To: design team
Subject: kick-off, driverless reach stacker

Our warehouse customers can't staff their night shifts. They want a driverless reach stacker that puts wire cages into racks without anyone on site. We plan to build 200 a year.

**Loads.** It carries 1,500 kg at a 500 mm load centre. Cages for the top beam, at 4.0 m, weigh up to 1,150 kg. Lighter pallets, up to 1,000 kg, are 1,000 mm wide and 1,200 mm deep. Bottom loads stand on the floor, and nothing but the forks may go under or beside them. Cages can stand 50 mm out of line, and must be carried tipped back at least 3°. Forks must be interchangeable to ISO 2328 class II.

**Pace.** At least 1.3 m/s empty, and 4.0 m of lift with a rated load in 45 s or less. It works eight hours between charges and charges itself.

**Site.** Dry, level concrete, indoors. Aisles are 3.3 m wide and doors 3.1 m high. The truck may be 1,450 mm wide over everything and weigh 2.6 t empty, because it rides a goods lift. Guidance must need no changes to the floor.

**People.** Staff walk the same aisles by day, so ISO 3691-4 applies, with personnel detection in both directions of travel. A fitter on foot must be able to drive a stranded truck home.

**Cost.** Factory cost is to stay under 38,000 euros. Let that steer you wherever two layouts both work.

**Means.** We are a mid-sized truck builder with sheet, plate, tube and bar work, machining, welding, painting and assembly in house. Foundries, forges, gear cutters, plastics moulders, platers, and hydraulic and electronics suppliers are all within reach.

The designer's answer:

**Getting the load past the legs**

The load rules the layout. The truck rests on two load wheels in legs at the front of a 1,400 mm wheelbase. Floor loads can't be straddled, so the forks must put a load wholly beyond the legs and then draw it back over them for travel. The wheel guards end 1,850 mm from my datum line and the fork face stands at 1,340 mm drawn in. A reach of 560 mm brings it to 1,900 mm, 50 mm clear of the guards.

I can reach with a scissor linkage on a fixed mast, or move the whole mast. The load centre is 765 mm ahead of the mast, so the mast carries 14.7 kN x 0.765 m = 11.2 kN m. A scissor adds 560 mm to that lever and makes it 19.5 kN m. I move the mast.

It rolls on four 107.6 mm guide rollers inside the leg channels, 456 mm apart front to back. With the frames' own weight, each front roller takes about 23 kN. One 50/30 cylinder pushes it. Rolling needs little of its 27 kN, and the pump's full 11 l/min moves it out at 93 mm/s.

Reached out, the load pulls 670 mm ahead of the load axle, or 9.9 kN m. Five ballast plates and the battery floor, 36 kg each, sit 0.99 m behind that axle and return 2.1 kN m. Counterweights under and on the deck, and the truck itself, supply the rest.

**A mast that fits under the door**

A single-stage mast for 4.0 m can't pass a 3.1 m door. Three stages would be lower than the door asks, and add uprights, rollers and cost. Two stages stand 2,805 mm high over the screw heads, so cost decides for two. The inner stage rises 2,200 mm and two leaf chains double that to 4,400 mm.

One central lift cylinder looks cheaper. It would bend the top bar over the 540 mm between the inner uprights: 37 kN x 0.540 / 4 = 5.0 kN m. On a 25 mm plate, 110 mm wide there, that is about 436 MPa. Two cylinders behind the outer uprights push beside the load path, so the plate stays plain.

They lift the load and carriage twice over, plus the stage: (2 x 1,770 + 240) kg x 9.81 = 37 kN. On two 45 mm bores that is 117 bar, against a pump that gives 140 and a relief valve at 160. The rods are 36 mm. At full height the limit is 1,300 kg, which puts 16.6 kN on each, and a pinned strut 2,295 mm long buckles at 32 kN. A 30 mm rod would buckle at 15.6 kN.

The uprights are rolled mast channel, 140 x 52 mm with 16 mm walls. Half the load's moment, about 6 kN m with the carriage, bends each with 52 MPa.

**Meeting a crooked cage**

The fork frame hangs on a 70 mm chromed bar that serves as tilt pivot and as slide for ±60 mm of side shift. The load hangs 630 mm ahead of it and the tilt cylinder pushes 295 mm below: 14.7 x 630 / 295 = 31 kN. A 63 mm bore needs 101 bar for that; a 50 mm bore would need the full 160. A counterbalance valve bolted to the cylinder holds the load if a hose fails. Burst valves in the lift cylinders' ports do the same for the mast.

**One wheel that drives and steers**

Two driven wheels could steer by speed difference, but need two motors, gearboxes and brakes. One steered drive wheel with two sprung castors costs less. The 1.6 kW motor turns it through 23.9:1, for 110 N m at the wheel, or 957 N. Rolling 3.8 t at 2 % takes 746 N. At 3,000 rpm the 230 mm wheel runs 1.5 m/s.

Turning it on the spot scrubs a 75 mm tread under about 13.4 kN: 0.7 x 13.4 kN x 75/4 mm = 176 N m. The steering motor gives 340 N m through a planetary reducer and a 17:120 pinion and ring. The same wheel load bends the 40 mm axle with 70 MPa at the bearing shoulder and 150 in its fillet, so that shaft is 42CrMo4 with a 1 mm fillet there.

**Seeing under its own load**

Lidar guidance leaves the floor alone. The lidar stands on a control box carried by a portal, above most of what moves in an aisle. One safety scanner looks ahead of the bumper and one stands on each leg. The load wheels hide the middle of the view at the fork tips, so a fourth looks out under the raised forks, through an arch in the reach frame.

The 25 N m brake gives 5.2 kN at the tread. That stops 3.8 t from 1.5 m/s in 0.82 m, and 0.2 s of reaction adds 0.3 m. That is 1.12 m of a 1.2 m field, too close to rest on an assumed reaction: the stop has to be measured with a full load, and the field lengthened if it runs over. The contact edge is only a back-up.

For the battery, lead-acid would bring useful ballast, but charges slowly and needs care. I take lithium iron phosphate, 24 V and 180 Ah, which refills through side contacts at 100 A in about two hours, and buy the missing weight as steel plate.

**Making two hundred a year**

At this volume I want no dies or moulds for the structure. The load-bearing frames are laser-cut S355 plate with sawn channel and bar, welded. Holes are made before welding and lined up on setting pins, so the cylinder pins get 0.2 mm of play. The gear case has curved chambers inside, so it is sand cast in ductile iron round one core, with 1.5° draft. The hood is vacuum formed. The console is injection moulded, the one tool that 200 a year barely carries. Forks, rollers, chains, wheels, bevel gears, the power pack and all electronics but one I/O board are bought.

**Lines across three moving frames**

A two-link arm carries five hoses and two cables from body to mast and folds as the mast comes in. Four hoses and the data cable then run over a sheave on the inner stage, clamped at both ends. The hoses arrive made up, with swivel nuts, so none is twisted.

**Building and servicing**

The chassis is welded and painted first. Power panel and ballast go in next, then the drive unit, built on the bench and lifted in from below. Then the reach frame rolls into the legs, and the mast, already nested with its carriage, is bolted on over shims. Tiller, bumper, portal, hose arm and control box follow. Just before the hood and side panels, the power pack goes in from the bumper end and the battery from the side, so both come out with the mast in place. With its four screws undone, the battery's 79 kg could be pulled right out and fall on a fitter. So a stop of 40 mm square bar, screwed to the battery floor inside each battery door, holds the case after 5 mm. The fitter docks the trolley first and only then takes off the stop on that side.

**Check against the brief**

- 1,500 kg at 500 mm: met on pressure, 117 of 140 bar. Stability is to be tested; I estimate tipping at 6.7 % slope, where the stacking test asks 4 %.
- 1,150 kg at 4.0 m: allowed, since the limit above 3.0 m is 1,300 kg; the forks reach 4,445 mm. Stability there is to be tested.
- 1,000 kg pallets, 1,200 mm deep: met on load moment, 9.8 kN x 0.865 m = 8.5 kN m at the mast, against the rated load's 11.2. Stability is to be tested with them too.
- Floor loads: met, 50 mm clear of the guards.
- 50 mm out of line: met, 60 mm. Tip back 3°: met, 4°.
- ISO 2328 class II: met, 406.5 mm over the fork bars' hook edges, where it asks 406 to 407.
- 1.3 m/s: met bumper first, 1.5 m/s; met by calculation forks first, 1.3 m/s. From there a loaded truck stops in 3.8 t x 1.3² / (2 x 5.2 kN) = 0.62 m, plus 0.26 m of reaction, or 0.88 m. A field 0.8 m past the fork tips would be 0.08 m short, so the safety controller sets it to 1.2 m. The scanner stands 1.75 m behind the tips and must see 2.95 m, so I buy it with a 4 m field. The view through the arch, that range and the drive wheel's grip have to be tested at that speed. Lift in 45 s: met by calculation, 36 s, with the 1,300 kg allowed up there.
- Eight hours: not shown, and to be tested; the pack allows 540 W on average, but rolling a full load at 1.5 m/s takes 1.1 kW. The shift's driving and lifting must be added up first, and a larger pack chosen if they need more. Self-charging: met, by side contacts.
- 3.3 m aisle: met. The bumper's corner swings 1,799 mm and a deep pallet's 952 mm, so with 200 mm to spare it needs 2.95 m.
- 3.1 m door: met, 2,805 mm lowered and 3,005 mm with the forks 400 mm up, which carries a load on 100 mm feet over the 300 mm high wheel guards. Width 1,450 mm: met, 1,288 mm over the leg scanners.
- 2.6 t: estimated at 2.3 t, to be weighed.
- Guidance without floor work: met. Driving on foot: met, by the tiller, only as long as the truck has power. Without it the brake stays shut, so that case is open: it needs a hand release for towing, which isn't in the model yet.
- ISO 3691-4, with personnel detection both ways: to be tested.
- 38,000 euros: not costed; the parts list must be priced before release. Two mast stages, one drive wheel and frames without dies or moulds serve it.

Some weak spots remain. The mast has no free lift, so it grows as soon as the forks rise. Reached out, each load wheel carries about 1.7 t, which its supplier must confirm. The fork frame must be centred before it sinks between the legs. If mast or carriage hides the fourth scanner's field, the truck can only creep forks first. The castors need a shim taken out for every 2 mm of drive tread worn. Pulled down, the tiller reaches past the bumper. The battery stops can't tell whether the trolley is docked, so the service manual must put the trolley first. That doesn't close the hazard: the stops need a latch that only a docked trolley opens.

design.py (build123d, millimetres) builds the pieces and their assembly, and ends with product, the parts list, where each made piece names the folder of its shop programs. Its other words: bodies: what moves as one, the first standing still; joins: how the copies of a body hold; joints: a tree, each at 0 in the pose drawn; stops: copies that meet at the end of a range; loops: pins that close a linkage; couples: gears, screws, belts and cables; rolls: how it runs on the floor; cables: drawn only; order: each copy with the way it comes from, and how far; show: about six seconds of the product at work; along: threaded on before the wire is fixed; carries: the load of its use; yearly: how many are made in a year; spec: the ratings, loads, sizes and flows of such a product; drives: what moves each axis; tools: tool points with their payload. Part 1 of 7:

FILE: design.py
"""Driverless reach stacker, 1500 kg at 500 mm: x across, y from the drive end toward the fork tips, z up."""

import math
from functools import cache

from build123d import *


X, Y, Z = Vector(1, 0, 0), Vector(0, 1, 0), Vector(0, 0, 1)
SIDES = (-1, 1)
PITCH = {3: 0.5, 4: 0.7, 5: 0.8, 6: 1, 8: 1.25, 10: 1.5, 12: 1.75, 14: 1.5, 16: 2, 20: 2.5, 22: 1.5}  # M14 and M22 are fine threads; screws in the drive unit, mast and carriage get threadlocker
CLEAR = {3: 3.4, 4: 4.5, 5: 5.5, 6: 6.6, 8: 9, 10: 11, 12: 13.5, 16: 17.5, 20: 22}
CLINCH_HOLE = {3: 4.2, 4: 5.4, 5: 6.4, 6: 8.7}
PANEL_HOLE = 22.3  # IEC 60947-5-1 hole for buttons and lamps
LEAD_IN, SEAL_LEAD, ROD_LEAD = 0.8, (1.2, 30), (2, 2 / math.tan(math.radians(30)))  # at the mouth of a seat; where an O-ring enters: depth and angle; on a rod's end: depth and length

# Main stations and strokes
DRIVE_Y, MAST_Y, AXLE_Y = 330, 1075, 1730  # steering axis, mast centre (retracted), load axle
REACH, STROKE, SHIFT, TILT = 560, 2200, 60, (-2, 4)  # the chains double the stroke: 4400 of lift
RAISED = 260
PLATE, WALL_T, LUG_T = 25, 20, 15

# Chassis
SKIRT_HALF, SKIRT_Y, SKIRT_R, SKIRT_T = 510, 70, 215, 10
SKIRT_GAP, SKIRT_GAP_Z, SKIRT_GAP_END = (5, 33), 128, 5  # castor cut-out: degrees round the corner where it starts and levels; height; run past the corner
BELLY, DECK_Z, BODY_TOP = 40, 225, 860
DECK_TOP = DECK_Z + PLATE
WALL_X, WALL_Y, BULKHEAD_Y, BODY_END = 420, 370, 600, 880  # depths
BAY_Y, REAR_Y = BULKHEAD_Y + PLATE, BODY_END - WALL_T
DRIVE_WELL = 400
DRIVE_PLATE_X, DRIVE_PLATE_Y, DRIVE_PLATE_Z = (-290, 227), 150, 377
SLEW_SEAT = (334, 1)  # faced under the drive plate: diameter, depth
DRIVE_PLATE_CLAMPS = [(x, y) for x in (-240, -125, 180) for y in (-158, 158)]  # tooling holes
NOSE_HALF, NOSE_Z, NOSE_T = 200, (78, 222), 5
NOSE_SCREWS = [(s * 183, z) for s in SIDES for z in (97, 190)]
CASTOR_AT = [(s * 370, 290) for s in SIDES]
CASTOR_HOLES, CASTOR_D, CASTOR_TRAIL = [(a * 52.5, b * 40) for a in SIDES for b in SIDES], 140, 40
CASTOR_PLATE, CASTOR_SHIM, CASTOR_SHIMS = (70, 55), 2, 5  # a shim comes out for each 2 that the drive tread wears, and shorter screws go in with the second and the fifth
CASTOR_Z = DECK_Z - CASTOR_SHIM * CASTOR_SHIMS
BALLAST_HALF, BALLAST_Y, BALLAST_COUNT, BALLAST_BOLTS = 410, (630, 855), 5, [(s * 380, 742) for s in SIDES]
BATTERY_DOOR = (634, 850, 395, 832)  # opening in the side walls, 15 over the battery: y from, y to, z from, z to
WEIGHT_T, WEIGHT_Y, WEIGHT_COUNT, WEIGHT_WAY = 110, 428, 3, 24  # counterweights: plate, front edge of those under the deck, blocks on the deck, holes for the tank screws' driver
STRIP_T, STRIP_HALF, STRIP_Y, STRIP_SCREWS = 5, 390, 70, (-375, -125, 125, 375)  # the battery slides out on two acetal strips, onto a trolley
BATTERY_Y, BATTERY_Z, BATTERY_SIZE = 742, DECK_TOP + (BALLAST_COUNT + 1) * PLATE + STRIP_T, (640, 204, 350)
BATTERY_FEET, BATTERY_LID_SCREWS = [(a * 338, b * STRIP_Y) for a in SIDES for b in SIDES], [(a * 310, b * 92) for a in SIDES for b in SIDES]
BATTERY_STOP, BATTERY_STOPS, BATTERY_STOP_SCREWS = (40, 100), [(s * 377, 0) for s in SIDES], [(a * 377, b * 35) for a in SIDES for b in SIDES]  # square bar: section, length; it stands 5 off the case and clear of the case's own screws
DECK_WAYS = [(-380, 520, 70), (150, 560, 70)]  # cable and hose holes: x, y, diameter
BULKHEAD_WAY = (-300, -150, 775, 825)
CHARGE_AT, CHARGE_SCREWS, CHARGE_LEADS = (500, 180), [(s * 65, 0) for s in SIDES], [(0, s * 20) for s in SIDES]  # on the left flank

# Channels and guide rollers, shared by legs and mast
CHANNEL_H, CHANNEL_W, CHANNEL_T = 140, 52, 16
ROLLER_D, ROLLER_SEAT, ROLLER_RACE, STUB_PILOT = 107.6, 8, 23, 25
SHIM = 1  # a pack on each side of a roller; shims moved across set its side play to 0.3
LEG_X, LEG_Z, LEG_END, LEG_BOX_END = 453, 130, 1770, 1600  # back and middle of the leg channel
LEG_TOP_Z = LEG_Z + CHANNEL_H / 2
LEG_WAY, SWITCH_GAP = (476, 165), 2  # cables run inside the legs; the end switches stand in the leg's top, under a flag on the mast
LOAD_WHEEL_D, LOAD_WHEEL_W = 210, 85
GUARD_TOP, GUARD_END, GUARD_W, GUARD_T, GUARD_R, CHEEK_T = 300, 1850, 62, 8, 70, 12
STOP_X, STOP_T, STOP_SCREWS = 420, 12, [(0, s * (CHANNEL_H - CHANNEL_T) / 2) for s in SIDES]

# Reach frame and its cylinder
REACH_X, REACH_TAIL, REACH_TOP, REACH_ROLLERS = 378, 650, 700, (685, 1141)  # the mast goes in with play and is shimmed plumb; 23 kN on each front roller at the rated load
REACH_RAM_X, REACH_RAM_Z, REACH_PINS = -185, 120, (145, 925)
REACH_BUFFERS, REACH_WIRE = [(s * 300, 187) for s in SIDES], (-75, 187)
EYE_GAP, WELD_PLAY = 32, 0.2  # between the lugs of a 25 mm pin; play of a pin in two eyes that are machined first and welded in a jig
PIN_SHIMS = 2  # rings between a pair of welded, painted lugs and the circlip; they are left out or added to as the lugs come out wider or narrower

# Mast; y from the mast's centre, z with the forks lowered
OUTER_X, OUTER_Z, INNER_X, INNER_Z = 377, (60, 2725), 322, (70, 2770)  # backs and ends of the uprights
MAST_BACK, TIE_FRONT, TIE_BACK = -CHANNEL_H / 2, -90, -180
STAGE_ROLLERS, CARRIAGE_ROLLERS = (125, 465), (135, 505)
MAST_BOLTS, FOOT_BOLTS = [(s * 30, z) for s in SIDES for z in (300, 650)], [(s * 230, -145) for s in SIDES]
UPPER_TIE_Z, MIDDLE_TIE_Z, TIE_WEB_H, TIE_RIB_H, TIE_HALF = 2425, 1410, 65, 35, 416
FLAG_X, HOSE_WINDOW = (345, 488), 24  # the end switches' flag; crimped fittings pass the window in the upper tie
INNER_TIES, INNER_TIE_H = (85, 1085), 80
RAM_X, RAM_Y, RAM_BORE, RAM_TUBE, RAM_ROD, RAM_PLAY = 368, -115, 45, 55, 36, 0.35
CHROME_ROOM = 0.1  # rods and tilt bar are ground this much under size; chromed, they are f8 in their ISO 3547 bushes
RAM_BASE_H, BARREL_L, PISTON_L, STRAP_SCREW = 60, 2315, 70, 38
RAM_FEED_X, RAM_VENT, STUD_L = -13, (33, 0, 10.5), 55  # oil hole beside the piston's nose; breather in the head; stud between piston and rod
BURST_L, GUIDE_RING = 30, (42, 45, 60)  # hose-burst valve; the piston's guide ring: bore, from, to
HEAD_BORE, GLAND_RING = 48, (44, 2.5, -39)  # the head is wider than the barrel, so that no seal touches the breather's hole; the gland's O-ring: bore, cord, z
BARREL_Z = LEG_TOP_Z + PLATE + RAM_BASE_H
PISTON_Z, RAM_PORT_Z, GLAND_Z = BARREL_Z + 8, 30, BARREL_Z + BARREL_L + 55
GLAND_L = GLAND_Z - PISTON_Z - PISTON_L - STROKE
CHAIN_X, SHEAVE_Y, SHEAVE_Z, SHEAVE_R = 220, -98, 2690, 55  # radius to the middle of chain and hoses
SHEAVE_SEAT = 71.98  # N7, since the bearing's outer ring turns under the chain's pull
HOSE_X = [108 + 19 * k for k in range(5)]
HOSE_BRACKET_X, HOSE_BRACKET_SCREWS, HOSE_CLAMP_SCREWS = 92, [(25, SHEAVE_Y + s * 20) for s in SIDES], (82, 194)
CLAMP_X, CLAMP_H, CLAMP_CAP, CLAMP_BACK, CAP_SCREW_X = (72, 203), 24, 12, 25, (94, 196)  # hose clamp: ends, height, its cap's thickness, y of its foot screws, its cap's screws
HOSE_KEEPER, ANCHOR_STUD, ANCHOR_BLOCK = (98, 18), (-50, 55), 42  # each anchor draws in 40, which is 3 % of a chain for the two
LIFT_WIRE_X, LIFT_ENCODER_SCREWS = 280, [(280 + s * 25, -125) for s in SIDES]
TEE_AT, TEE_NOSES = (0, -135), (32, 57)  # the tee's cones end at this x and z
ADAPTER_H, SWIVEL_THREAD, SWIVEL_L = 17, 9, 28  # ISO 8434-1 8L: a cone's nose over its port; a hose end's nut behind that nose, and its ferrule beyond it

# Hose arm: two links that carry all hoses and cables from the body to the mast and fold as it retracts
HOSE_ARM_X, HOSE_ARM_L, HOSE_ARM_W, HOSE_ARM_T, ARM_GAP = 82, 380, 32, 8, 1  # x of the foot's face
FOOT_PIN, LUG_PIN, FOOT_COMB, LUG_COMB = (820, 1050), (-185, 1380), 1012, (-160, 1462)  # y and z; on the lug y is from the mast's centre
ARM_FOOT_SCREWS = [(x, REAR_Y + WALL_T / 2) for x in (14, 38)]
LINE_D, COMB_H, COMB_SCREWS = (8, 10, 10, 10, 10, 12, 5), 30, (-9, 9)  # trunk, shift and tilt hoses, lift hose, encoder lead
COMB_X = [x - HOSE_ARM_X for x in (*HOSE_X, HOSE_X[-1] + 19, HOSE_X[-1] + 36)]

# Carriage, tilt frame and fork frame; y from the mast's centre, z with the forks lowered
CARRIAGE_X, CARRIAGE_BACK, CARRIAGE_FRONT, CARRIAGE_Z = 247, -62, 50, (75, INNER_Z[1] - STROKE - 10)
ANCHOR_PLATE_Z, BAR_Y, BAR_Z, BAR_D, BUSH_D, EAR_R = 250, 135, 435, 70, 75, 53  # the bar leans 0.003 in its bushes at the rated load and full shift, within their play
CARRIAGE_CLAMPS = [(0, 215), (-35, 375), (90, 365), (70, 500)]  # tooling holes
ARM_X, RAIL_Y, RAIL_Z, RAIL_T, PAD_T, PAD_SEAT, SLEEVE_H = 221, 145, (105, 175), 40, 8, 3.3, 3.5
TILT_RAM_Z, TILT_PINS = 140, (-40, 117)
HOLD_T, HOLD_PORT = 25, 32  # the holding valve on the tilt cylinder: thickness; its hose ports stand this far above the cylinder's
CLAMP_SHELF_Z, CLAMP_SHELF_Y = 375, (-30, 20)
SHIFT_RAM_Y, SHIFT_RAM_Z, SHIFT_PINS, SHIFT_GAP, SHIFT_LUG_T = 122, 320, (186, -134), 22, 10
PAD_X, PAD_SCREWS, KEEPER_X = 180, [(s * 35, 0) for s in SIDES], 110
FRAME_Y, FRAME_HALF, END_X = RAIL_Y + RAIL_T + PAD_T, 370, 331
FORK_BAR_Z, FORK_BAR_SPAN, FORK_BAR_H, FORK_BAR_T, LIP_W, LIP_H = 81.5, 406.5, 100, 32, 16, 13  # ISO 2328 class II: 407 +0/-1 over the milled hook edges
HOOK_PLAY, BACKREST_GAP = 1.5, 2.5  # under the lower hook; a washer each side
NOTCH_W, NOTCH_H, LATCH_PIN = 16, 14, 14  # ISO 2328 class II latch notches, and the pin of a fork of that class
FORK_BAR_TOP = FORK_BAR_Z + FORK_BAR_SPAN
FORK_X, FORK_L, FORK_W, FORK_T, FORK_Z, LATCH_X = 275, 1070, 100, 40, 5, (175, 225, 275)
FORK_Y = FRAME_Y + FORK_BAR_T
FORK_TIP, TIP_SENSOR_Z, TIP_SCREW_Y = FORK_Y + FORK_T + FORK_L, FORK_Z + FORK_T - 11, -20  # the tip sensor's set screw, from the tip
BACKREST_Z, BACKREST_SLATS, BACKREST_BOLTS = (535, 670), (-190, 0, 190), (410, 450)
SENSOR_PLATE_HALF, SENSOR_PLATE_T, CAMERA_Z, HUB_Z, HEEL_SENSORS, PLATE_WAYS = 190, 20, 222, 330, [(s * 95, 216) for s in SIDES], [(s * 100, 366) for s in SIDES]
SHIFT_WIRE, SHIFT_ENCODER = (130, 250), (50, 50, 75)  # y and z of the side shift's draw wire; its encoder's size

# Drive unit; x along the axle from the steering axis
WHEEL_D, WHEEL_W, WHEEL_PCD = 230, 75, 80
AXLE_Z = WHEEL_D / 2
SPUR_M, SPUR_TEETH, BEVEL_M, BEVEL_TEETH, BEVEL_FACE, STEER_M, STEER_TEETH = 2, (17, 73), 3, (9, 50), 20, 3, (17, 120)
LAY_X, STEER_X = SPUR_M * sum(SPUR_TEETH) / 2, -STEER_M * sum(STEER_TEETH) / 2
NOSE_X, COVER_X, CASE_TOP, CASE_FLOOR = 20, 128, 290, 248  # machined faces of the gear case, floor of its spur chamber
CUP_X, CUP_Z, COVER_PILOT, COVER_PCD, CASE_DRAFT = 33, 203, 160, 176, 1.5
CROWN_ROOM, CASE_WEBS, WEB_HALF, CASE_FILLET = 34, ((48, 62), (111, 124)), 85, 4  # depth to which the cover's pilot is bored on round the crown wheel; two webs from drum to spur chamber
LID_TOP = CASE_TOP + PLATE
LID_SCREWS = [(LAY_X + 89 * math.cos(math.radians(a)), s * 89 * math.sin(math.radians(a))) for a in (20, 65, 110) for s in SIDES] + [(-18, s * 32) for s in SIDES]
LID_DOWEL, LID_DOWELS = 6, [(LAY_X + 89 * math.cos(math.radians(42)), 89 * math.sin(math.radians(42))), (-37, 0)]
FILLER = (LAY_X + 96, 0, 268)  # oil is filled to this plug, halfway up the spur wheel; lid and motor flange are bedded in sealant
MOTOR_PCD, MOTOR_PILOT, MOTOR_H, BRAKE_PCD, BRAKE_H = 170, 45, 225, 112, 52
SLEW_PCD, SLEW_PILOT, STEER_PILOT = (224, 304), 270, 68
STEER_DOWEL, DOWEL_SEATS, STEER_DOWELS = 12, (15, 20), [(0, s * SLEW_PCD[0] / 2) for s in SIDES]  # shut in between lid and slewing ring; they centre both on the gear and carry the steering torque
STEER_SCREWS = [(a * 37, b * 37) for a in SIDES for b in SIDES]
MOTOR_PINION_Z, SPUR_WHEEL_Z, CROWN_HUB = 255, (252, 287.75), (58, 124)
TAPER_30205, TAPER_32008 = (25, 52, 16.25, 15, 13), (40, 68, 19, 19, 14.5)  # bore, outside, width, cone, cup
WHEEL_SEAL, SEAL_SEAT, AXLE_RELIEF, AXLE_MOUTH = (48, 62, 8), 8.5, 60, 52  # lip seal and its seat's depth; the bore behind each axle cup; x where the inner cup's seat begins
LAY_RELIEF, PULLER_NOTCH = (46, 4), (10, 20.5)  # room for the cage behind the lid's cup: diameter, depth; two notches for a puller's hooks: diameter, radius
FLOOR_LEAD, LID_SEAT = 3, SPUR_WHEEL_Z[1] + TAPER_30205[2] - CASE_TOP  # the lower cup's lead-in, which the floor's draft cuts down to 1; depth of the upper cup's seat
AXLE_END = CROWN_HUB[1] + TAPER_32008[2]
PINION_SEAT = CUP_Z + TAPER_30205[2] - TAPER_30205[3]
# Case and bearings are gauged before assembly. From those sizes and the distances marked on the bevel set, the pinion's shim is picked for its mounting distance,
# the crown's shim for the backlash, and the two spacers for the bearings' preload; all four are stocked in steps of 0.05
LAY_SEAT, AXLE_SEAT, TILLER_SEAT = 51.96, 67.96, 46.99  # P7 for the cups, M7 for the ball bearings

# Hydraulic supply and power electrics
PACK_AT, PACK_FEET, PACK_HALF, PACK_TOP = (315, 439), [(s * 47, y) for s in SIDES for y in (-27, 114)], (70, 155), 330  # filled with 11 l; the cylinders draw 7.4, which leaves 40 over the strainer
RELIEF = 160  # bar
PACK_PORTS = [(45, 111), (45, 81)]  # return, pressure
PACK_LID_SCREWS, PUMP_AT, PUMP_PCD, PUMP_TURN = [(a * 57, b * 142) for a in SIDES for b in SIDES], (0, 21), 132, 135
BLOCK_X, BLOCK_Y, BLOCK_W, BLOCK_L, BLOCK_H = 360, 640, 70, 245, 95
VALVES_Y, LEVELS = (35, 85, 135, 185), dict(T=18, A=35, P=52, B=69)  # reach, lift, tilt, shift; heights of the galleries
CAVITY = [(20.5, 32.5), (19, 48.5), (18, 66.5), (17, 83)]  # a cartridge's steps, diameter and depth: each seal meets only its own reamed land
COIL_PLUGS = (36, 81)
BLOCK_SCREWS = [(s * 20, REAR_Y + WALL_T / 2 - BLOCK_Y) for s in SIDES]
POWER_PANEL, POWER_PANEL_T = (-410, 110, 415, 705), 10  # x from, x to, z from, z to
POWER_PANEL_SCREWS = [(x, z) for x in (-398, 98) for z in (427, 678)]
UNITS = {  # x, z, width, height, depth of what is screwed to the power panel
    "Traction controller": (-10, 595, 170, 130, 60), "Pump controller": (-10, 470, 170, 90, 60), "Steering controller": (-315, 470, 130, 80, 45),
    "Chassis module": (-315, 600, 130, 110, 40), "Main contactor": (-170, 620, 60, 70, 60), "Main fuse": (-170, 485, 70, 40, 35),
    "Steering fuse": (-170, 437, 70, 30, 30), "Control fuse": (-170, 540, 70, 30, 30), "Stop relay": (-170, 683, 70, 30, 35)}

# Hood, top cover and side panels
HOOD_Y, HOOD_T, HOOD_HALF, HOOD_BACK, HOOD_H = 75, 3, 410, 345, 540
HOOD_RIM = WALL_Y - HOOD_Y
HOOD_ROWS = [  # y and z on the centre line, z at the flank, half width of the front
    (3, -30, -30, 300), (2, 40, 30, 300), (1, 110, 90, 300), (2, 180, 150, 303), (6, 250, 210, 308), (14, 320, 270, 314), (25, 378, 318, 320), (38, 414, 348, 324),
    (62, 440, 372, 324), (108, 457, 398, 320), (165, 472, 422, 314), (215, 486, 442, 312), (255, 503, 460, 314), (290, 522, 476, 318), (320, 536, 488, 320)]
HOOD_SCREWS, HOOD_PEGS = (320, 700), [(s * 200, 94) for s in SIDES]
SCOOP_R, SCOOP_Z, SCOOP_DEPTH = 900, (118, 135, 400), 14
SHEET, PANEL_T, PANEL_Y, PANEL_TOP, PANEL_LIP = 2, 3, 350, 866, 411
PANEL_SCREWS, DOOR_SCREWS = [(y, z) for y in (400, 505) for z in (285, 845)], [(y, z) for y in (610, 850) for z in (285, 845)]
DASH_Y, DASH_ANGLE, DASH_L = 430, 50, 92
DASH_X = dict(isolator=-331, key=-268, gauge=-202, display=295)
COVER_SCREWS = [(s * (WALL_X + WALL_T / 2), y) for s in SIDES for y in (470, 830)]
COVER_WAYS = [(0, 390, 16), (150, 542, 50), (360, 535, 70), (235, 568, 50)]  # x, y, diameter
CONSOLE_HALF, CONSOLE_Y, CONSOLE_TOP, CONSOLE_T, CONSOLE_DRAFT = 138, (118, 501), 884, 3, 1.5
CONSOLE_SCREWS = [(s * 105, y) for s in SIDES for y in (452, 478)]

# Tiller
TILLER_Y, SHELF_Z, HOUSING_H, HOUSING_PCD = 260, 807, 50, 106  # pulled down, its head stands outside the bumper; turned, its grips pass in front of the portal
STOP_PIN, STOP_SEAT, TURN_STOP_R, TURN_PIN_Z = 10, 9.96, 35, 57.5  # the seats are reamed undersize
TILLER_Z, TILLER_LEAN, TILLER_SWING, YOKE_Z, YOKE_HALF, YOKE_T = 928, 5, 70, 886, 50, 6
STEM_W, STEM_D, STEM_Z, HEAD_SCREWS = 60, 40, (-24, 270), (210, 250)
TUBE_T, TUBE_R = 5, 7  # stem and cross tube, which are tapped
SPRING_FOOT, SPRING_TOP, SPRING_X = (-31, -18), 165, 54  # gas spring: from the hinge in y and z, along the stem, across

# Bumper and scanners
BUMPER_HALF, BUMPER_R, BUMPER_END, BUMPER_Z, EDGE_D, BAND_T = 550, 175, 560, (30, 75), 35, 5
BUMPER_Y = -25  # people are found by the scanners, whose stop fields reach 1200 at 1.5 m/s and 200 at creep; the edge only backs them up
BUMPER_STAYS, BUMPER_BOLT_Z, BUMPER_BOLT_Y = (-260, 260), 55, 582
EDGE_SCREWS, EDGE_SIDE_SCREW, EDGE_LEAD = (-330, -110, 110, 330), 500, (-60, 58)
SCANNER_Z, SIDE_SCANNER, SCANNER_SPACER = 186, (1500, 222), 68  # top of the brackets; y and top of the leg scanners
# A fourth scanner on the cross member looks toward the fork tips, under the raised load and through an arch in the reach beam: it sees 620 to each side there, all that the load wheels hide from the other two.
# Forks first, the truck runs with the mast drawn in and the forks 300 up, at 1.3 m/s with a stop field of 1200 beyond the tips; a mast or carriage that hides this field trips it, and the truck can then only creep at 0.3 m/s
BAY_SCANNER_Z, BEAM_ARCH = 170, (130, 115)  # top of its bracket; the arch's half width and top
SCANNER_SCREWS, SCANNER_TOP_SCREWS, SCANNER_LEAD = [(s * 35, -45) for s in SIDES], [(s * 20, 34) for s in SIDES], (0, -45)

# Portal and control box
POST_SHIM = 2  # the portal goes over the side walls with play
POST, POST_X, POST_Y, POST_Z, POST_R = 50, (WALL_X + WALL_T + POST_SHIM + 25, 355), 560, (560, 1030, 1260, 1422), 150
POST_BOLTS, POST_WAY_Z, CROSS_Z, CAP_SCREWS = (600, 740), 805, 1110, (-50, 50)
POST_SLANT = math.degrees(math.atan2(POST_X[0] - POST_X[1], POST_Z[2] - POST_Z[1]))
SPEAKER_X, SPEAKER_LEAD, BEACON_LEAD, LEAD_HOLE = -300, (-320, 520), (15, 618), 8
BOX_HALF, BOX_Y, BOX_Z, BOX_LIP, GASKET_T = 380, (434, 650), (1430, 1810), 22, 3
BOX_SCREWS = [(x, z) for x in (-330, -110, 110, 330) for z in (BOX_Z[0] + 13, BOX_Z[1] - 13)]
SCREEN_Z, SCREEN_SIZE, SCREEN_SCREWS = 1610, (228, 140), [(a * 126, b * 60) for a in SIDES for b in SIDES]
BUTTONS, ANTENNAS = [(s * 150, 1481) for s in SIDES], [(s * 270, 480) for s in SIDES]
END_DEVICES = dict(stop=(500, 1485), lamp=(500, 1735))  # y and z on the ends of the box
TRUNK_OUT = (340, 1452, 16)  # x, z and diameter of the trunk's hole in the back of the box
PROJECTOR, PROJECTOR_PIVOT, PROJECTOR_FEET, PROJECTOR_YOKE_T = (84, 56, 50), (52, 37), [(s * 14, 0) for s in SIDES], 3  # red line projector; its pivot, out and up from its foot
SIDE_PROJECTOR, FRONT_PROJECTOR_Y, PROJECTOR_TILTS = (355, 540), -68, (27, 27, 34)  # from plumb: the lines lie 1350 to each side of the centre line and 900 ahead of the bumper
SIDE_LINE_LEAD_X, FRONT_LINE_LEAD = 318, (-BEACON_LEAD[0], BEACON_LEAD[1])
COMPUTER, BOARD_AT, BOARD_SIZE, BOARD_LIFT = (-200, 1705, 230, 130, 60), (200, 1710), (140, 100), 10
BOARD_HOLES = [(a * 65, b * 45) for a in SIDES for b in SIDES]
BOARD_PLUGS = {**{name: (17 * (k - 3), 40) for k, name in enumerate(["left line", "left green", "beacon", "speaker", "front line", "right green", "right line"])},
               "mode": (10, -40), "supply": (-44, -40)}
RAIL_AT, RAIL_HALF, RAIL_SCREWS = 1530, 280, (-268, 268)  # EN 60715 rail
RAIL_UNITS = {"Converter": (-200, 65, 110, 105), "Safety controller": (-80, 90, 100, 105), "Terminal row": (50, 110, 55, 50), "Network switch": (190, 55, 110, 95)}  # x, width, height, depth
LIDAR_Y, COLUMN_H, COLUMN_PCD, LIDAR_PLATE_T = 540, 78, 44, 5
LIDAR_SCREWS, BEACON_BRACKET_SCREWS, BEACON_Z, BEACON_T = [(a * 52, b * 42) for a in SIDES for b in SIDES], [(s * 12, 25) for s in SIDES], 104, 5

# Turned pieces: where they start, then outside and bore as steps of (diameter, end)
ROLLER_STUB = dict(start=-10, outside=[(STUB_PILOT - 0.1, 0), (56, ROLLER_SEAT - SHIM), (45, ROLLER_SEAT + ROLLER_RACE + SHIM), (42.5, ROLLER_SEAT + ROLLER_RACE + SHIM + 1.85), (45, 37)])
STUB_AXLE = dict(start=-10, outside=[(STUB_PILOT - 0.1, 0), (76, 10), (50, 16), (40, 78), (32.6, 80.5), (35, 91)])  # M35 x 1.5 for a KMK 7 locknut, which locks itself without a keyway
WHEEL_SPACER = dict(start=0, outside=[(48, 27)], inside=[(40.5, 27)])
WHEEL_SHAFT = dict(start=-8, outside=[(49.95, 6), (104, 18), (WHEEL_SEAL[0], CUP_X), (40, AXLE_END), (37.5, AXLE_END + 1.85), (40, AXLE_END + 5)],
                   leads={(WHEEL_SEAL[0], CUP_X): (1, 3)}, roots={(WHEEL_SEAL[0], 18): 2, (40, CUP_X): 1})  # 13.4 kN bend it with 70 MPa at the bearing's shoulder, 150 in its fillet
CROWN_SPACER = dict(start=CUP_X + TAPER_32008[2], outside=[(50, CROWN_HUB[0])], inside=[(40.2, CROWN_HUB[0])])
LAY_SPACER = dict(start=CUP_Z + TAPER_30205[2], outside=[(32, SPUR_WHEEL_Z[0])], inside=[(25.2, SPUR_WHEEL_Z[0])])
CASE_COVER = dict(start=-8, outside=[(COVER_PILOT - 0.15, -5.6), (156, -2.2), (COVER_PILOT - 0.15, 0), (192, 12), (92, 30)], inside=[(AXLE_SEAT, AXLE_END - COVER_X), (AXLE_RELIEF, 23)])
MOTOR_PINION = dict(start=0, outside=[(SPUR_M * (SPUR_TEETH[0] + 2), 25)], inside=[(14, 25)])
SPUR_WHEEL = dict(start=0, outside=[(40, 4), (SPUR_M * (SPUR_TEETH[1] + 2), 26), (40, SPUR_WHEEL_Z[1] - SPUR_WHEEL_Z[0])], inside=[(25, SPUR_WHEEL_Z[1] - SPUR_WHEEL_Z[0])])
STEER_PINION = dict(start=0, outside=[(STEER_M * (STEER_TEETH[0] + 2), 27)], inside=[(20, 27)])
RAM_LUGS, SHIFT_LUGS = EYE_GAP + 2 * LUG_T, SHIFT_GAP + 2 * SHIFT_LUG_T
RAM_GRIP, SHIFT_GRIP = (lugs + PIN_SHIMS * SHIM + 0.3 for lugs in (RAM_LUGS, SHIFT_LUGS))
RAM_PIN = dict(start=-5, outside=[(34, 0), (25 - WELD_PLAY, RAM_GRIP), (23.9, RAM_GRIP + 1.3), (25 - WELD_PLAY, RAM_GRIP + 5)])
SHIFT_PIN = dict(start=-4, outside=[(23, 0), (16 - WELD_PLAY, SHIFT_GRIP), (15.2, SHIFT_GRIP + 1.1), (16 - WELD_PLAY, SHIFT_GRIP + 3.5)])
TILLER_PIN = dict(start=-4, outside=[(23, 0), (15.95, 2 * YOKE_HALF + 0.3), (15.2, 2 * YOKE_HALF + 1.4), (15.95, 2 * YOKE_HALF + 4)])
RAM_BASE = dict(start=-20, outside=[(STUB_PILOT - 0.3, 0), (RAM_TUBE, RAM_BASE_H), (RAM_BORE - RAM_PLAY, RAM_BASE_H + 8)])
RAM_HEAD = dict(start=-10, outside=[(66, 55)], inside=[(RAM_TUBE + 0.1, 0), (RAM_BORE, 7), (HEAD_BORE, 22), (53, 27), (52, 55)],
                leads={(RAM_BORE, 0): (0, 0), (RAM_BORE, 7): (1.5, 5.6), (HEAD_BORE, 22): (0.7, 2.6)})  # M52 x 1.5; 15 degree lead-ins for the piston's seal and the gland's O-ring
RAM_GLAND = dict(start=-GLAND_L, outside=[(RAM_BORE - RAM_PLAY, -43), (HEAD_BORE - RAM_PLAY, GLAND_RING[2] - 1.7), (GLAND_RING[0], GLAND_RING[2] + 1.7), (HEAD_BORE - RAM_PLAY, -26), (52, -4), (49.6, 0), (66, 20)],
                 inside=[(40, 30 - GLAND_L), (RAM_ROD + 0.5, 13), (46, 20)])
RAM_PISTON = dict(start=0, outside=[(16, 3), (39, 22.8), (35, 30), (RAM_BORE - RAM_PLAY, GUIDE_RING[1] - 0.1), (GUIDE_RING[0], GUIDE_RING[2] + 0.1), (RAM_BORE - RAM_PLAY, PISTON_L)],
                  leads={(39, 3): (2.5, 9)})  # it lands on its nose, so that oil gets under it; its seal slides up a cone and snaps behind a low lip, stretched by 11 %
ROD_SOCKET = dict(start=0, outside=[(56, 30)], inside=[(RAM_ROD + 0.5, 30)])
SHEAVE_STUB = dict(start=-15, outside=[(STUB_PILOT - 0.1, 0), (50, 30), (42, 36.5), (35, 63.5), (33, 65.1), (35, 68.5)])
CHAIN_SHEAVE = dict(start=0, outside=[(116, 4), (2 * SHEAVE_R - 18, 34), (116, 38)], inside=[(64, 5.5), (SHEAVE_SEAT, 32.5), (75, 35.15), (SHEAVE_SEAT, 38)])
HOSE_STUB = dict(start=-8, outside=[(STUB_PILOT - 0.1, 0), (40, 7), (24.9, 101.5), (23.9, 102.8), (24.9, 106)])
HOSE_SHEAVE = dict(start=0, outside=[step for k in range(5) for step in ((118, 3 + 19 * k), (2 * SHEAVE_R - 10, 15 + 19 * k))] + [(118, 94)], inside=[(25.2, 94)])
TILLER_HOUSING = dict(start=0, outside=[(122, 10), (90, HOUSING_H)], inside=[(TILLER_SEAT, 14), (41, 36), (TILLER_SEAT, HOUSING_H)])
TILLER_SPINDLE = dict(start=-8, outside=[(20, -3), (25, 0.7), (23.9, 2), (25, 48), (30, 51), (44, YOKE_Z - SHELF_Z - LUG_T), (19.9, YOKE_Z - SHELF_Z - LUG_T + 4)])
STEM_BOSS = dict(start=-43.7, outside=[(24.9, 43.7)], inside=[(18, 43.7)])
SPRING_BOSS = dict(start=0, outside=[(16, YOKE_HALF - STEM_W / 2)])
POST_SLEEVE = dict(start=0, outside=[(19.8, POST - 3)], inside=[(CLEAR[10], POST - 3)])
LIDAR_COLUMN = dict(start=0, outside=[(60, COLUMN_H)], inside=[(26, COLUMN_H)])
KEYS = dict(motor=(14, 5, 5, 3, 20), lay=(25, 8, 7, 4, 28), crown=(40, 12, 8, 5, 63), steer=(20, 6, 6, 3.5, 20))  # DIN 6885: shaft, width, height, seat depth, length
RAMS = {  # bought cylinders: bore, rod, stroke, closed length, pin, eye width, tube, base, piston, ports from the rear pin, their side; the ports open at the bore's ends, behind the piston
    "reach": (50, 30, REACH + 10, 775, 25, 30, 60, 22, 40, (49, 659), (0, 1, 0)),
    "tilt": (63, 30, 36, 145, 25, 30, 73, 12, 15, (39, 90), (0, -1, 0)),
    "shift": (40, 20, 2 * SHIFT, 260, 16, 20, 50, 14, 24, (32, 176), (0, 0, -1))}


# Sketch and feature helpers
def seat(at, way, across=None):
    """A place at a point, with its z along way."""
    return Location(Plane(Vector(at), x_dir=across, z_dir=way))


def circle_of(diameter, count, first=0):
    return [(diameter / 2 * math.cos(a), diameter / 2 * math.sin(a)) for a in (math.radians(first + 360 * k / count) for k in range(count))]


def rect(x0, x1, y0, y1, r=0, mode=Mode.ADD):
    with Locations(((x0 + x1) / 2, (y0 + y1) / 2)):
        RectangleRounded(abs(x1 - x0), abs(y1 - y0), r, mode=mode) if r else Rectangle(abs(x1 - x0), abs(y1 - y0), mode=mode)


def holes(diameter, places):
    with Locations(*places):
        Circle(diameter / 2, mode=Mode.SUBTRACT)


def rounded(corners):
    """A face through corners (x, y) or (x, y, radius)."""
    spots, ends = [Vector(*c[:2]) for c in corners], []
    for k, (c, p) in enumerate(zip(corners, spots)):
        if len(c) < 3 or not c[2]:
            ends.append((p, None, p))
            continue
        a, b = (spots[k - 1] - p).normalized(), (spots[(k + 1) % len(spots)] - p).normalized()
        half = math.acos(a.dot(b)) / 2
        ends.append((p + a * (c[2] / math.tan(half)), p + (a + b).normalized() * (c[2] / math.sin(half) - c[2]), p + b * (c[2] / math.tan(half))))
    edges = []
    for (start, middle, end), (following, *_) in zip(ends, ends[1:] + ends[:1]):
        edges += [Edge.make_three_point_arc(start, middle, end)] if middle is not None else []
        edges += [Edge.make_line(end, following)] if (following - end).length > 1e-6 else []
    face = Face(Wire(edges))
    return face if face.normal_at().Z > 0 else -face


def outline(*corners, mode=Mode.ADD):
    add(rounded(corners), mode=mode)


def mirrored(*corners):
    """The corners of a right half, followed by those of the left."""
    return [*corners, *((-c[0], *c[1:]) for c in reversed(corners))]


def folded(line, t, r):
    """The section of sheet t thick that lies left of a line of corners and is bent with inner radius r."""
    spots = [Vector(*p) for p in line]
    ways = [(b - a).normalized() for a, b in zip(spots, spots[1:])]
    near, far = [], []
    for p, a, b in zip(spots, ways[:1] + ways, ways + ways[-1:]):
        turn, q = a.cross(b).Z, p + Z.cross(a + b) * (t / (1 + a.dot(b)))
        near.append((p.X, p.Y, 0 if abs(turn) < 1e-6 else r + t * (turn > 0)))
        far.append((q.X, q.Y, 0 if abs(turn) < 1e-6 else r + t * (turn < 0)))
    add(rounded(near + far[::-1]))


def block(x0, x1, y0, y1, z0, z1, r=0, mode=Mode.ADD):
    """A box, with its upright edges rounded by r."""
    add(Solid.extrude(rounded([(x0, y0, r), (x1, y0, r), (x1, y1, r), (x0, y1, r)]).moved(Pos(0, 0, z0)), (0, 0, z1 - z0)), mode=mode)


def post(diameter, places, way, length, mode=Mode.ADD):
    with Locations(*[seat(at, way) for at in places]):
        Cylinder(diameter / 2, length, align=(Align.CENTER, Align.CENTER, Align.MIN), mode=mode)


def drill(diameter, places, way, depth, point=False):
    post(diameter, places, way, depth, Mode.SUBTRACT)
    if point:
        with Locations(*[seat(Vector(at) + way * depth, way) for at in places]):
            Cone(diameter / 2, 0, 0.3 * diameter, align=(Align.CENTER, Align.CENTER, Align.MIN), mode=Mode.SUBTRACT)


def tap(size, places, way, depth):
    """Blind threads, with their drilled cores below."""
    drill(size, places, way, depth)
    drill(size - PITCH[size], places, way, depth + 3 * PITCH[size], point=True)


def lead_in(diameter, places, way, deep=LEAD_IN, angle=45):
    """Chamfers the mouths of bores that run along way."""
    with Locations(*[seat(at, way) for at in places]):
        Cone(diameter / 2 + deep, diameter / 2, deep / math.tan(math.radians(angle)), align=(Align.CENTER, Align.CENTER, Align.MIN), mode=Mode.SUBTRACT)


def on(z, places):
    return [(x, y, z) for x, y in places]


def lathe_lines(start, outside, inside=(), edge=0.5, leads=()):
    """Outside and bore of a turned piece as (radius, z) lines, their sharp edges broken except at narrow grooves; leads are other chamfers, {(diameter, z): (depth, length)}."""
    end, lines = outside[-1][1], []
    for steps, sign in ((outside, 1), (inside, -1)):
        line, starts = [], [start, *(z for _, z in steps)]
        for k, (d, z) in enumerate(steps):
            for here, other, way in ((starts[k], k - 1, 1), (z, k + 1, -1)):
                if 0 <= other < len(steps):
                    sunk = 0 < other < len(steps) - 1 and all(sign * (steps[n][0] - steps[other][0]) > 0 for n in (other - 1, other + 1))
                    broken = not sunk and sign * (d - steps[other][0]) > 4 * edge
                else:
                    broken = sign > 0 or here in (start, end)
                deep, long = leads[d, here] if (d, here) in leads else (edge * broken, edge * broken)
                line += [(d / 2 - sign * deep, here), (d / 2, here + way * long)][::way]
        lines.append([p for k, p in enumerate(line) if k == 0 or p != line[k - 1]])
    return lines


def spin(start, outside, inside=(), edge=0.5, leads=(), roots=(), mode=Mode.ADD):
    """Revolves steps of (diameter, end) about z; roots are fillets at shoulders, {(diameter, z): radius}."""
    outer, inner = lathe_lines(start, outside, inside, edge, leads)
    floor = inside[-1][1] if inside else start
    axis = [(0, outer[-1][1]), (0, floor)] if floor < outer[-1][1] else []
    revolve(Plane.XZ * rounded([(r, z, roots[2 * r, z] if (2 * r, z) in roots else 0) for r, z in outer] + axis + inner[::-1]), Axis.Z, mode=mode)


def turned(steps):
    with BuildPart() as piece:
        spin(**steps)
    return piece.part


def chromed_rod(diameter, start, end):
    """Its ends lead it into bushes and seals."""
    ground = diameter - CHROME_ROOM
    spin(start, [(ground, end)], leads={(ground, start): ROD_LEAD, (ground, end): ROD_LEAD})


def involute(teeth, module, radius, shift=0.0, backlash=0.15):
    """Half the angle that a 20 degree tooth takes at a radius."""
    inv = lambda a: math.tan(a) - a
    pressure = math.radians(20)
    base = teeth * module / 2 * math.cos(pressure)
    return (math.pi * module / 2 + 2 * shift * module * math.tan(pressure) - backlash) / (teeth * module) + inv(pressure) - inv(math.acos(min(base / radius, 1)))


def spur_face(teeth, module):
    """A spur gear's outline, with a tooth on +x."""
    root, tip, base = module * (teeth / 2 - 1.25), module * (teeth / 2 + 1), module * teeth / 2 * math.cos(math.radians(20))
    radii = [max(root, base) + (tip - max(root, base)) * (k / 4) ** 1.5 for k in range(5)]
    at = lambda r, a: Vector(r * math.cos(a), r * math.sin(a))
    foot, edges = involute(teeth, module, radii[0]), []
    for k in range(teeth):
        a = 2 * math.pi * k / teeth
        flanks = [[at(r, a + s * involute(teeth, module, r)) for r in radii] for s in SIDES]
        edges += [Edge.make_spline(flank) for flank in flanks] + [Edge.make_three_point_arc(flanks[0][-1], at(tip, a), flanks[1][-1])]
        edges += [Edge.make_line(at(root, a + s * foot), flank[0]) for s, flank in zip(SIDES, flanks) if base > root]
        edges.append(Edge.make_three_point_arc(at(root, a + foot), at(root, a + math.pi / teeth), at(root, a + 2 * math.pi / teeth - foot)))
    return Face(Wire(edges))


def cut_teeth(teeth, module, z0, z1):
    extrude(spur_face(teeth, module).moved(Pos(0, 0, z0)), z1 - z0, dir=Z, mode=Mode.INTERSECT)


def bevel_point(teeth, mate, height, share=1.0):
    """Radius and height from the apex of a point that stands height above a bevel gear's pitch cone, at a share of the cone's length."""
    cone, length = math.atan2(teeth, mate), BEVEL_M * math.hypot(teeth, mate) / 2
    return share * (length * math.sin(cone) + height * math.cos(cone)), share * (length * math.cos(cone) - height * math.sin(cone))


def cut_bevel_teeth(teeth, mate, shift, first):
    cone, length = math.atan2(teeth, mate), BEVEL_M * math.hypot(teeth, mate) / 2
    spur, middle = teeth / math.cos(cone), Vector(math.sin(cone), 0, math.cos(cone))
    flank = []
    for height in (BEVEL_M * (shift + k) for k in (-1.25, -0.6, -0.2, 0.2, 0.6, 1.05)):
        angle = (math.pi / spur - involute(spur, BEVEL_M, BEVEL_M * spur / 2 + height, shift, 0.3)) / math.cos(cone)
        r, z = bevel_point(teeth, mate, height)
        flank.append(Vector(r * math.cos(angle), r * math.sin(angle), z))
    r, z = bevel_point(teeth, mate, BEVEL_M * (shift + 2))
    gap = flank + [Vector(r, 0, z)] + [Vector(p.X, -p.Y, p.Z) for p in flank[::-1]]
    cutter = Solid.make_loft([Wire.make_polygon([p * (far / p.dot(middle)) for p in gap]) for far in (length - BEVEL_FACE - 2, length + 2)], ruled=True)
    with PolarLocations(0, teeth, first):
        add(cutter, clean=False, mode=Mode.SUBTRACT)


def key_seat(key, z):
    shaft, width, _, depth, length = KEYS[key]
    add(Solid.extrude(Plane.YZ.offset(shaft / 2 - depth) * rounded([(a * width / 2, z + b * length / 2, width / 2) for a, b in ((-1, -1), (1, -1), (1, 1), (-1, 1))]), X * 10), mode=Mode.SUBTRACT)


def keyway_to(key):
    shaft, _, height, depth, _ = KEYS[key]
    return shaft / 2 - depth + height + 0.3


def keyway(key, z0, z1):
    block(0, keyway_to(key), -KEYS[key][1] / 2, KEYS[key][1] / 2, z0, z1, mode=Mode.SUBTRACT)


def channel(length):
    """Rolled mast channel along z, its back on x = 0 and its flanges toward -x."""
    block(-CHANNEL_W, 0, -CHANNEL_H / 2, CHANNEL_H / 2, 0, length)
    block(-CHANNEL_W, -CHANNEL_T, CHANNEL_T - CHANNEL_H / 2, CHANNEL_H / 2 - CHANNEL_T, 0, length, mode=Mode.SUBTRACT)


def plain_plate(width, height, t, r=0):
    with BuildPart() as plate:
        with BuildSketch():
            rect(-width / 2, width / 2, 0, height, r)
        extrude(amount=t)
    return plate.part


def lug(length, height, t, pin, at, r, root=0):
    """A lug that is welded along x = 0, with a pin hole at a distance from that edge; one that is loaded across widens to its root."""
    flank = ([(0, root / 2), (at - height / 2, height / 2, 30)] if root else [(0, height / 2)]) + [(length, height / 2, r)]
    with BuildPart() as plate:
        with BuildSketch():
            outline(*[(x, -y, *more) for x, y, *more in flank], *flank[::-1])
            holes(pin, [(at, 0)])
        extrude(amount=t)
    return plate.part


def ears(width, height):
    """The two screw holes of an electrical unit."""
    return [(s * (width / 2 + 8), s * (height / 2 - 10)) for s in SIDES]


# Chassis: one S355 weldment
def corner_cutter():
    """What the castor cut-out takes from a corner of the skirt, about that corner's axis, from -y round toward +x."""
    start, level = SKIRT_GAP
    fan = lambda angle, top: (Rot(0, 0, angle - 90) * Plane.XZ.location) * Wire.make_polygon([(SKIRT_R - 25, BELLY - 20), (SKIRT_R + 15, BELLY - 20), (SKIRT_R + 15, top), (SKIRT_R - 25, top)])
    ramp = [fan(start + (level - start) * k / 5, BELLY + (SKIRT_GAP_Z - BELLY) * k / 5) for k in range(-1, 7)]
    sector = Solid.revolve(Face(fan(0, SKIRT_GAP_Z)), 90, Axis.Z)
    return (Solid.make_loft(ramp) & sector) + Solid.revolve(Face(fan(level + 2, SKIRT_GAP_Z)), 88 - level, Axis.Z) + Solid.extrude(Face(fan(90, SKIRT_GAP_Z)), Y * SKIRT_GAP_END)


def make_skirt():
    cutter = corner_cutter().moved(Pos(SKIRT_HALF - SKIRT_R, SKIRT_Y + SKIRT_R))
    front = lambda places: [(x, SKIRT_Y, z) for x, z in places]
    flank = lambda places: [(-SKIRT_HALF, CHARGE_AT[0] + y, CHARGE_AT[1] + z) for y, z in places]
    with BuildPart() as skirt:
        with BuildSketch(Plane.XY.offset(BELLY)):
            folded([(-SKIRT_HALF, BAY_Y), (-SKIRT_HALF, SKIRT_Y), (SKIRT_HALF, SKIRT_Y), (SKIRT_HALF, BAY_Y)], SKIRT_T, SKIRT_R - SKIRT_T)
        extrude(amount=DECK_Z - BELLY)
        add([cutter, cutter.mirror(Plane.YZ)], mode=Mode.SUBTRACT)
        with BuildSketch(Plane.XZ.offset(-SKIRT_Y)):
            rect(-150, 150, 95, 200, 15)  # service window behind the nose plate
        extrude(amount=-SKIRT_T, mode=Mode.SUBTRACT)
        drill(8, front(NOSE_SCREWS), Y, SKIRT_T)
        drill(CLEAR[10], front((x, BUMPER_BOLT_Z) for x in BUMPER_STAYS), Y, SKIRT_T)
        drill(16, front([EDGE_LEAD]), Y, SKIRT_T)
        drill(6, flank(CHARGE_SCREWS), X, SKIRT_T)
        drill(18, flank(CHARGE_LEADS), X, SKIRT_T)
        for s in SIDES:
            drill(10, [(s * SKIRT_HALF, BUMPER_BOLT_Y, BUMPER_BOLT_Z)], X * -s, SKIRT_T)
    return skirt.part


def make_deck():
    with BuildPart() as deck:
        with BuildSketch():
            outline(*mirrored((SKIRT_HALF, SKIRT_Y, SKIRT_R), (SKIRT_HALF, BODY_END, 10)))
            holes(DRIVE_WELL, [(0, DRIVE_Y)])
            holes(CLEAR[16], BALLAST_BOLTS)
            holes(CLEAR[8], [(PACK_AT[0] + a, PACK_AT[1] + b) for a, b in PACK_FEET])
            for x, y, d in DECK_WAYS:
                holes(d, [(x, y)])
        extrude(amount=PLATE)
        tap(10, [(x + a, y + b, 0) for x, y in CASTOR_AT for a, b in CASTOR_HOLES], Z, 16)
        drill(12, on(PLATE, HOOD_PEGS), -Z, 17, point=True)
    return deck.part


def make_castor_shim():
    x, y = CASTOR_PLATE
    with BuildPart() as shim:
        with BuildSketch():
            rect(-x, x, -y, y, 12)
            holes(CLEAR[10], CASTOR_HOLES)
        extrude(amount=CASTOR_SHIM)
    return shim.part


def reach_encoder_screws():
    return [(REACH_WIRE[0] + a, REACH_WIRE[1] - 25 + b) for a, b in ears(80, 80)]


def make_cross_member():
    with BuildPart() as plate:
        with BuildSketch():
            rect(SKIRT_T - SKIRT_HALF, SKIRT_HALF - SKIRT_T, BELLY, DECK_Z)
            rect(REACH_RAM_X - 85, REACH_RAM_X + 45, 70, 170, 20, Mode.SUBTRACT)  # the reach cylinder and its hose pass here
            for s in SIDES:
                rect(s * (LEG_WAY[0] - 16), s * (SKIRT_HALF + 10), LEG_WAY[1] - 15, LEG_WAY[1] + 15, 10, Mode.SUBTRACT)
            holes(12, [REACH_WIRE])
            holes(8, REACH_BUFFERS)
            holes(16, [(0, BAY_SCANNER_Z + SCANNER_LEAD[1])])
        extrude(amount=PLATE)
        tap(5, [(x, BAY_SCANNER_Z + z, 0) for x, z in SCANNER_SCREWS], Z, 10)
        tap(5, on(PLATE, reach_encoder_screws()), -Z, 10)
    return plate.part


def make_bulkhead():
    with BuildPart() as plate:
        with BuildSketch():
            rect(-WALL_X, WALL_X, DECK_TOP, BODY_TOP)
            rect(*BULKHEAD_WAY, 20, Mode.SUBTRACT)
        extrude(amount=PLATE)
        tap(6, on(PLATE, POWER_PANEL_SCREWS), -Z, 12)
    return plate.part


def make_rear_wall():
    with BuildPart() as plate:
        with BuildSketch():
            rect(-WALL_X, WALL_X, DECK_TOP, BODY_TOP)
        extrude(amount=WALL_T)
        tap(8, [(BLOCK_X + x, BODY_TOP, WALL_T / 2) for x, _ in BLOCK_SCREWS], -Y, 16)
        tap(8, [(x, BODY_TOP, WALL_T / 2) for x, _ in ARM_FOOT_SCREWS], -Y, 17)
    return plate.part


def make_side_wall():
    with BuildPart() as plate:
        with BuildSketch():
            rect(WALL_Y, BODY_END, DECK_TOP, BODY_TOP)
            rect(*BATTERY_DOOR, 12, Mode.SUBTRACT)
            holes(6, PANEL_SCREWS + DOOR_SCREWS)
            holes(10, [(POST_Y, z) for z in POST_BOLTS])
            holes(25, [(POST_Y, POST_WAY_Z)])
        extrude(amount=WALL_T)
        tap(6, [(WALL_Y, z, WALL_T / 2) for z in HOOD_SCREWS], X, 14)
        tap(5, [(y, BODY_TOP, WALL_T / 2) for x, y in COVER_SCREWS if x > 0], -Y, 12)
    return plate.part


def make_drive_rib():
    with BuildPart() as plate:
        with BuildSketch():
            rect(DRIVE_PLATE_Y + 40, BULKHEAD_Y, DECK_TOP, DRIVE_PLATE_Z)
            holes(12, [(DRIVE_Y, CASE_TOP + PLATE / 2)])  # M12 x 1 for the home switch
            holes(50, [(520, DECK_TOP + 64)])
        extrude(amount=LUG_T)
    return plate.part

def drive_plate_blank():
    left, right = DRIVE_PLATE_X
    with BuildPart() as plate:
        with BuildSketch():
            outline((left, DRIVE_PLATE_Y - DRIVE_Y, 40), (right, DRIVE_PLATE_Y - DRIVE_Y, 40), (right, BULKHEAD_Y - DRIVE_Y), (left, BULKHEAD_Y - DRIVE_Y))
            holes(SLEW_PILOT, [(0, 0)])
            holes(CLEAR[12], circle_of(SLEW_PCD[1], 8, 22.5))
            holes(STEER_PILOT, [(STEER_X, 0)])
            holes(CLEAR[6], DRIVE_PLATE_CLAMPS)
            holes(6, [(STEER_X + a, b) for a, b in STEER_SCREWS])
            holes(DECK_WAYS[1][2], [(DECK_WAYS[1][0], DECK_WAYS[1][1] - DRIVE_Y - 15)])
        extrude(amount=PLATE)
    return plate.part


def make_drive_plate():
    with BuildPart() as plate:
        add(drive_plate_blank())
        drill(SLEW_SEAT[0], [(0, 0, 0)], Z, SLEW_SEAT[1])
        lead_in(SLEW_PILOT, [(0, 0, SLEW_SEAT[1])], Z)
        lead_in(STEER_PILOT, [(STEER_X, 0, PLATE)], -Z)
    return plate.part


def make_anchor_lug():
    return lug(DECK_Z - REACH_RAM_Z + 30, 50, LUG_T, 25, DECK_Z - REACH_RAM_Z, 20, root=80)


def make_tiller_shelf():
    with BuildPart() as plate:
        with BuildSketch():
            outline(*mirrored((62, -62, 20), (62, BULKHEAD_Y - TILLER_Y)))
            holes(40, [(0, 0)])
            holes(8, circle_of(HOUSING_PCD, 4, 45))
            holes(4, circle_of(60, 2))
            holes(16, [(0, COVER_WAYS[0][1] - TILLER_Y)])
        extrude(amount=LUG_T)
    return plate.part


def make_shelf_gusset():
    with BuildPart() as plate:
        with BuildSketch():
            outline((0, 0), (-200, 0), (-200, -15), (-15, -95), (0, -95))
        extrude(amount=SKIRT_T)
    return plate.part


def reach_switches():
    return [MAST_Y + MAST_BACK - LUG_T / 2 + y for y in (0, REACH)]


def leg_channel(side):
    """Its z runs along the leg; y points down in the right leg and up in the left."""
    with BuildPart() as track:
        channel(LEG_END - BAY_Y)
        drill(STUB_PILOT, [(0, side * (LEG_Z - LOAD_WHEEL_D / 2), AXLE_Y - BAY_Y)], -X, CHANNEL_T)
        tap(8, [(STOP_X - LEG_X, y, LEG_END - BAY_Y) for _, y in STOP_SCREWS], -Z, 16)
    return track.part


def make_left_track():
    return leg_channel(-1)


def make_right_track():
    return leg_channel(1)


def make_leg_top():
    """The right one, from the leg's outer face; turned over it is the left, whose holes are plugged."""
    with BuildPart() as plate:
        with BuildSketch():
            rect(LEG_X - CHANNEL_W - SKIRT_HALF, 0, 0, LEG_BOX_END - BAY_Y)
            holes(12, [(LEG_WAY[0] - SKIRT_HALF, y - BAY_Y) for y in reach_switches()])  # M12 x 1 for the end switches
        extrude(amount=PLATE)
    return plate.part


def make_leg_sole():
    return plain_plate(80, LEG_BOX_END - BAY_Y, SKIRT_T)


def make_leg_end():
    return plain_plate(SKIRT_HALF - SKIRT_T - LEG_X, CHANNEL_H, SKIRT_T)


def make_leg_side():
    with BuildPart() as plate:
        with BuildSketch():
            outline((BAY_Y, BELLY), (LEG_BOX_END, BELLY, 10), (LEG_BOX_END, LEG_TOP_Z), (BAY_Y, LEG_TOP_Z))
            holes(5, [(SIDE_SCANNER[0] + a, SIDE_SCANNER[1] + b) for a, b in SCANNER_SCREWS])
            holes(16, [(SIDE_SCANNER[0], SIDE_SCANNER[1] + SCANNER_LEAD[1])])
        extrude(amount=SKIRT_T)
    return plate.part


def make_wheel_cheek():
    r = GUARD_R + GUARD_T
    with BuildPart() as plate:
        with BuildSketch():
            outline((LEG_BOX_END, LEG_TOP_Z), (LEG_END + 25, LEG_TOP_Z, 10), (LEG_END + 25, 70), (GUARD_END, 70), (GUARD_END, GUARD_TOP, r), (LEG_BOX_END, GUARD_TOP, r))
        extrude(amount=CHEEK_T)
    return plate.part


def make_wheel_guard():
    with BuildPart() as guard:
        with BuildSketch():
            folded([(GUARD_END, 70), (GUARD_END, GUARD_TOP), (LEG_BOX_END, GUARD_TOP), (LEG_BOX_END, LEG_TOP_Z - 20)], GUARD_T, GUARD_R)
        extrude(amount=GUARD_W)
    return guard.part


def make_stub_axle():
    return turned(STUB_AXLE)


def make_wheel_spacer():
    return turned(WHEEL_SPACER)


def make_track_stop():
    with BuildPart() as plate:
        with BuildSketch():
            rect(-18, 18, -CHANNEL_H / 2 - 8, CHANNEL_H / 2 + 8, 5)
            holes(CLEAR[8], STOP_SCREWS)
            holes(8, [(0, 0)])
        extrude(amount=STOP_T)
    return plate.part


def ballast(bolt_hole, feet=()):
    with BuildPart() as plate:
        with BuildSketch():
            rect(-BALLAST_HALF, BALLAST_HALF, BALLAST_Y[0] - BATTERY_Y, BALLAST_Y[1] - BATTERY_Y, 20)
            holes(bolt_hole, [(x, y - BATTERY_Y) for x, y in BALLAST_BOLTS])
            if feet:
                holes(10, feet)
        extrude(amount=PLATE)
    return plate.part


def make_ballast_plate():
    return ballast(CLEAR[16])


def strip_screws():
    return [(x, s * STRIP_Y) for s in SIDES for x in STRIP_SCREWS]
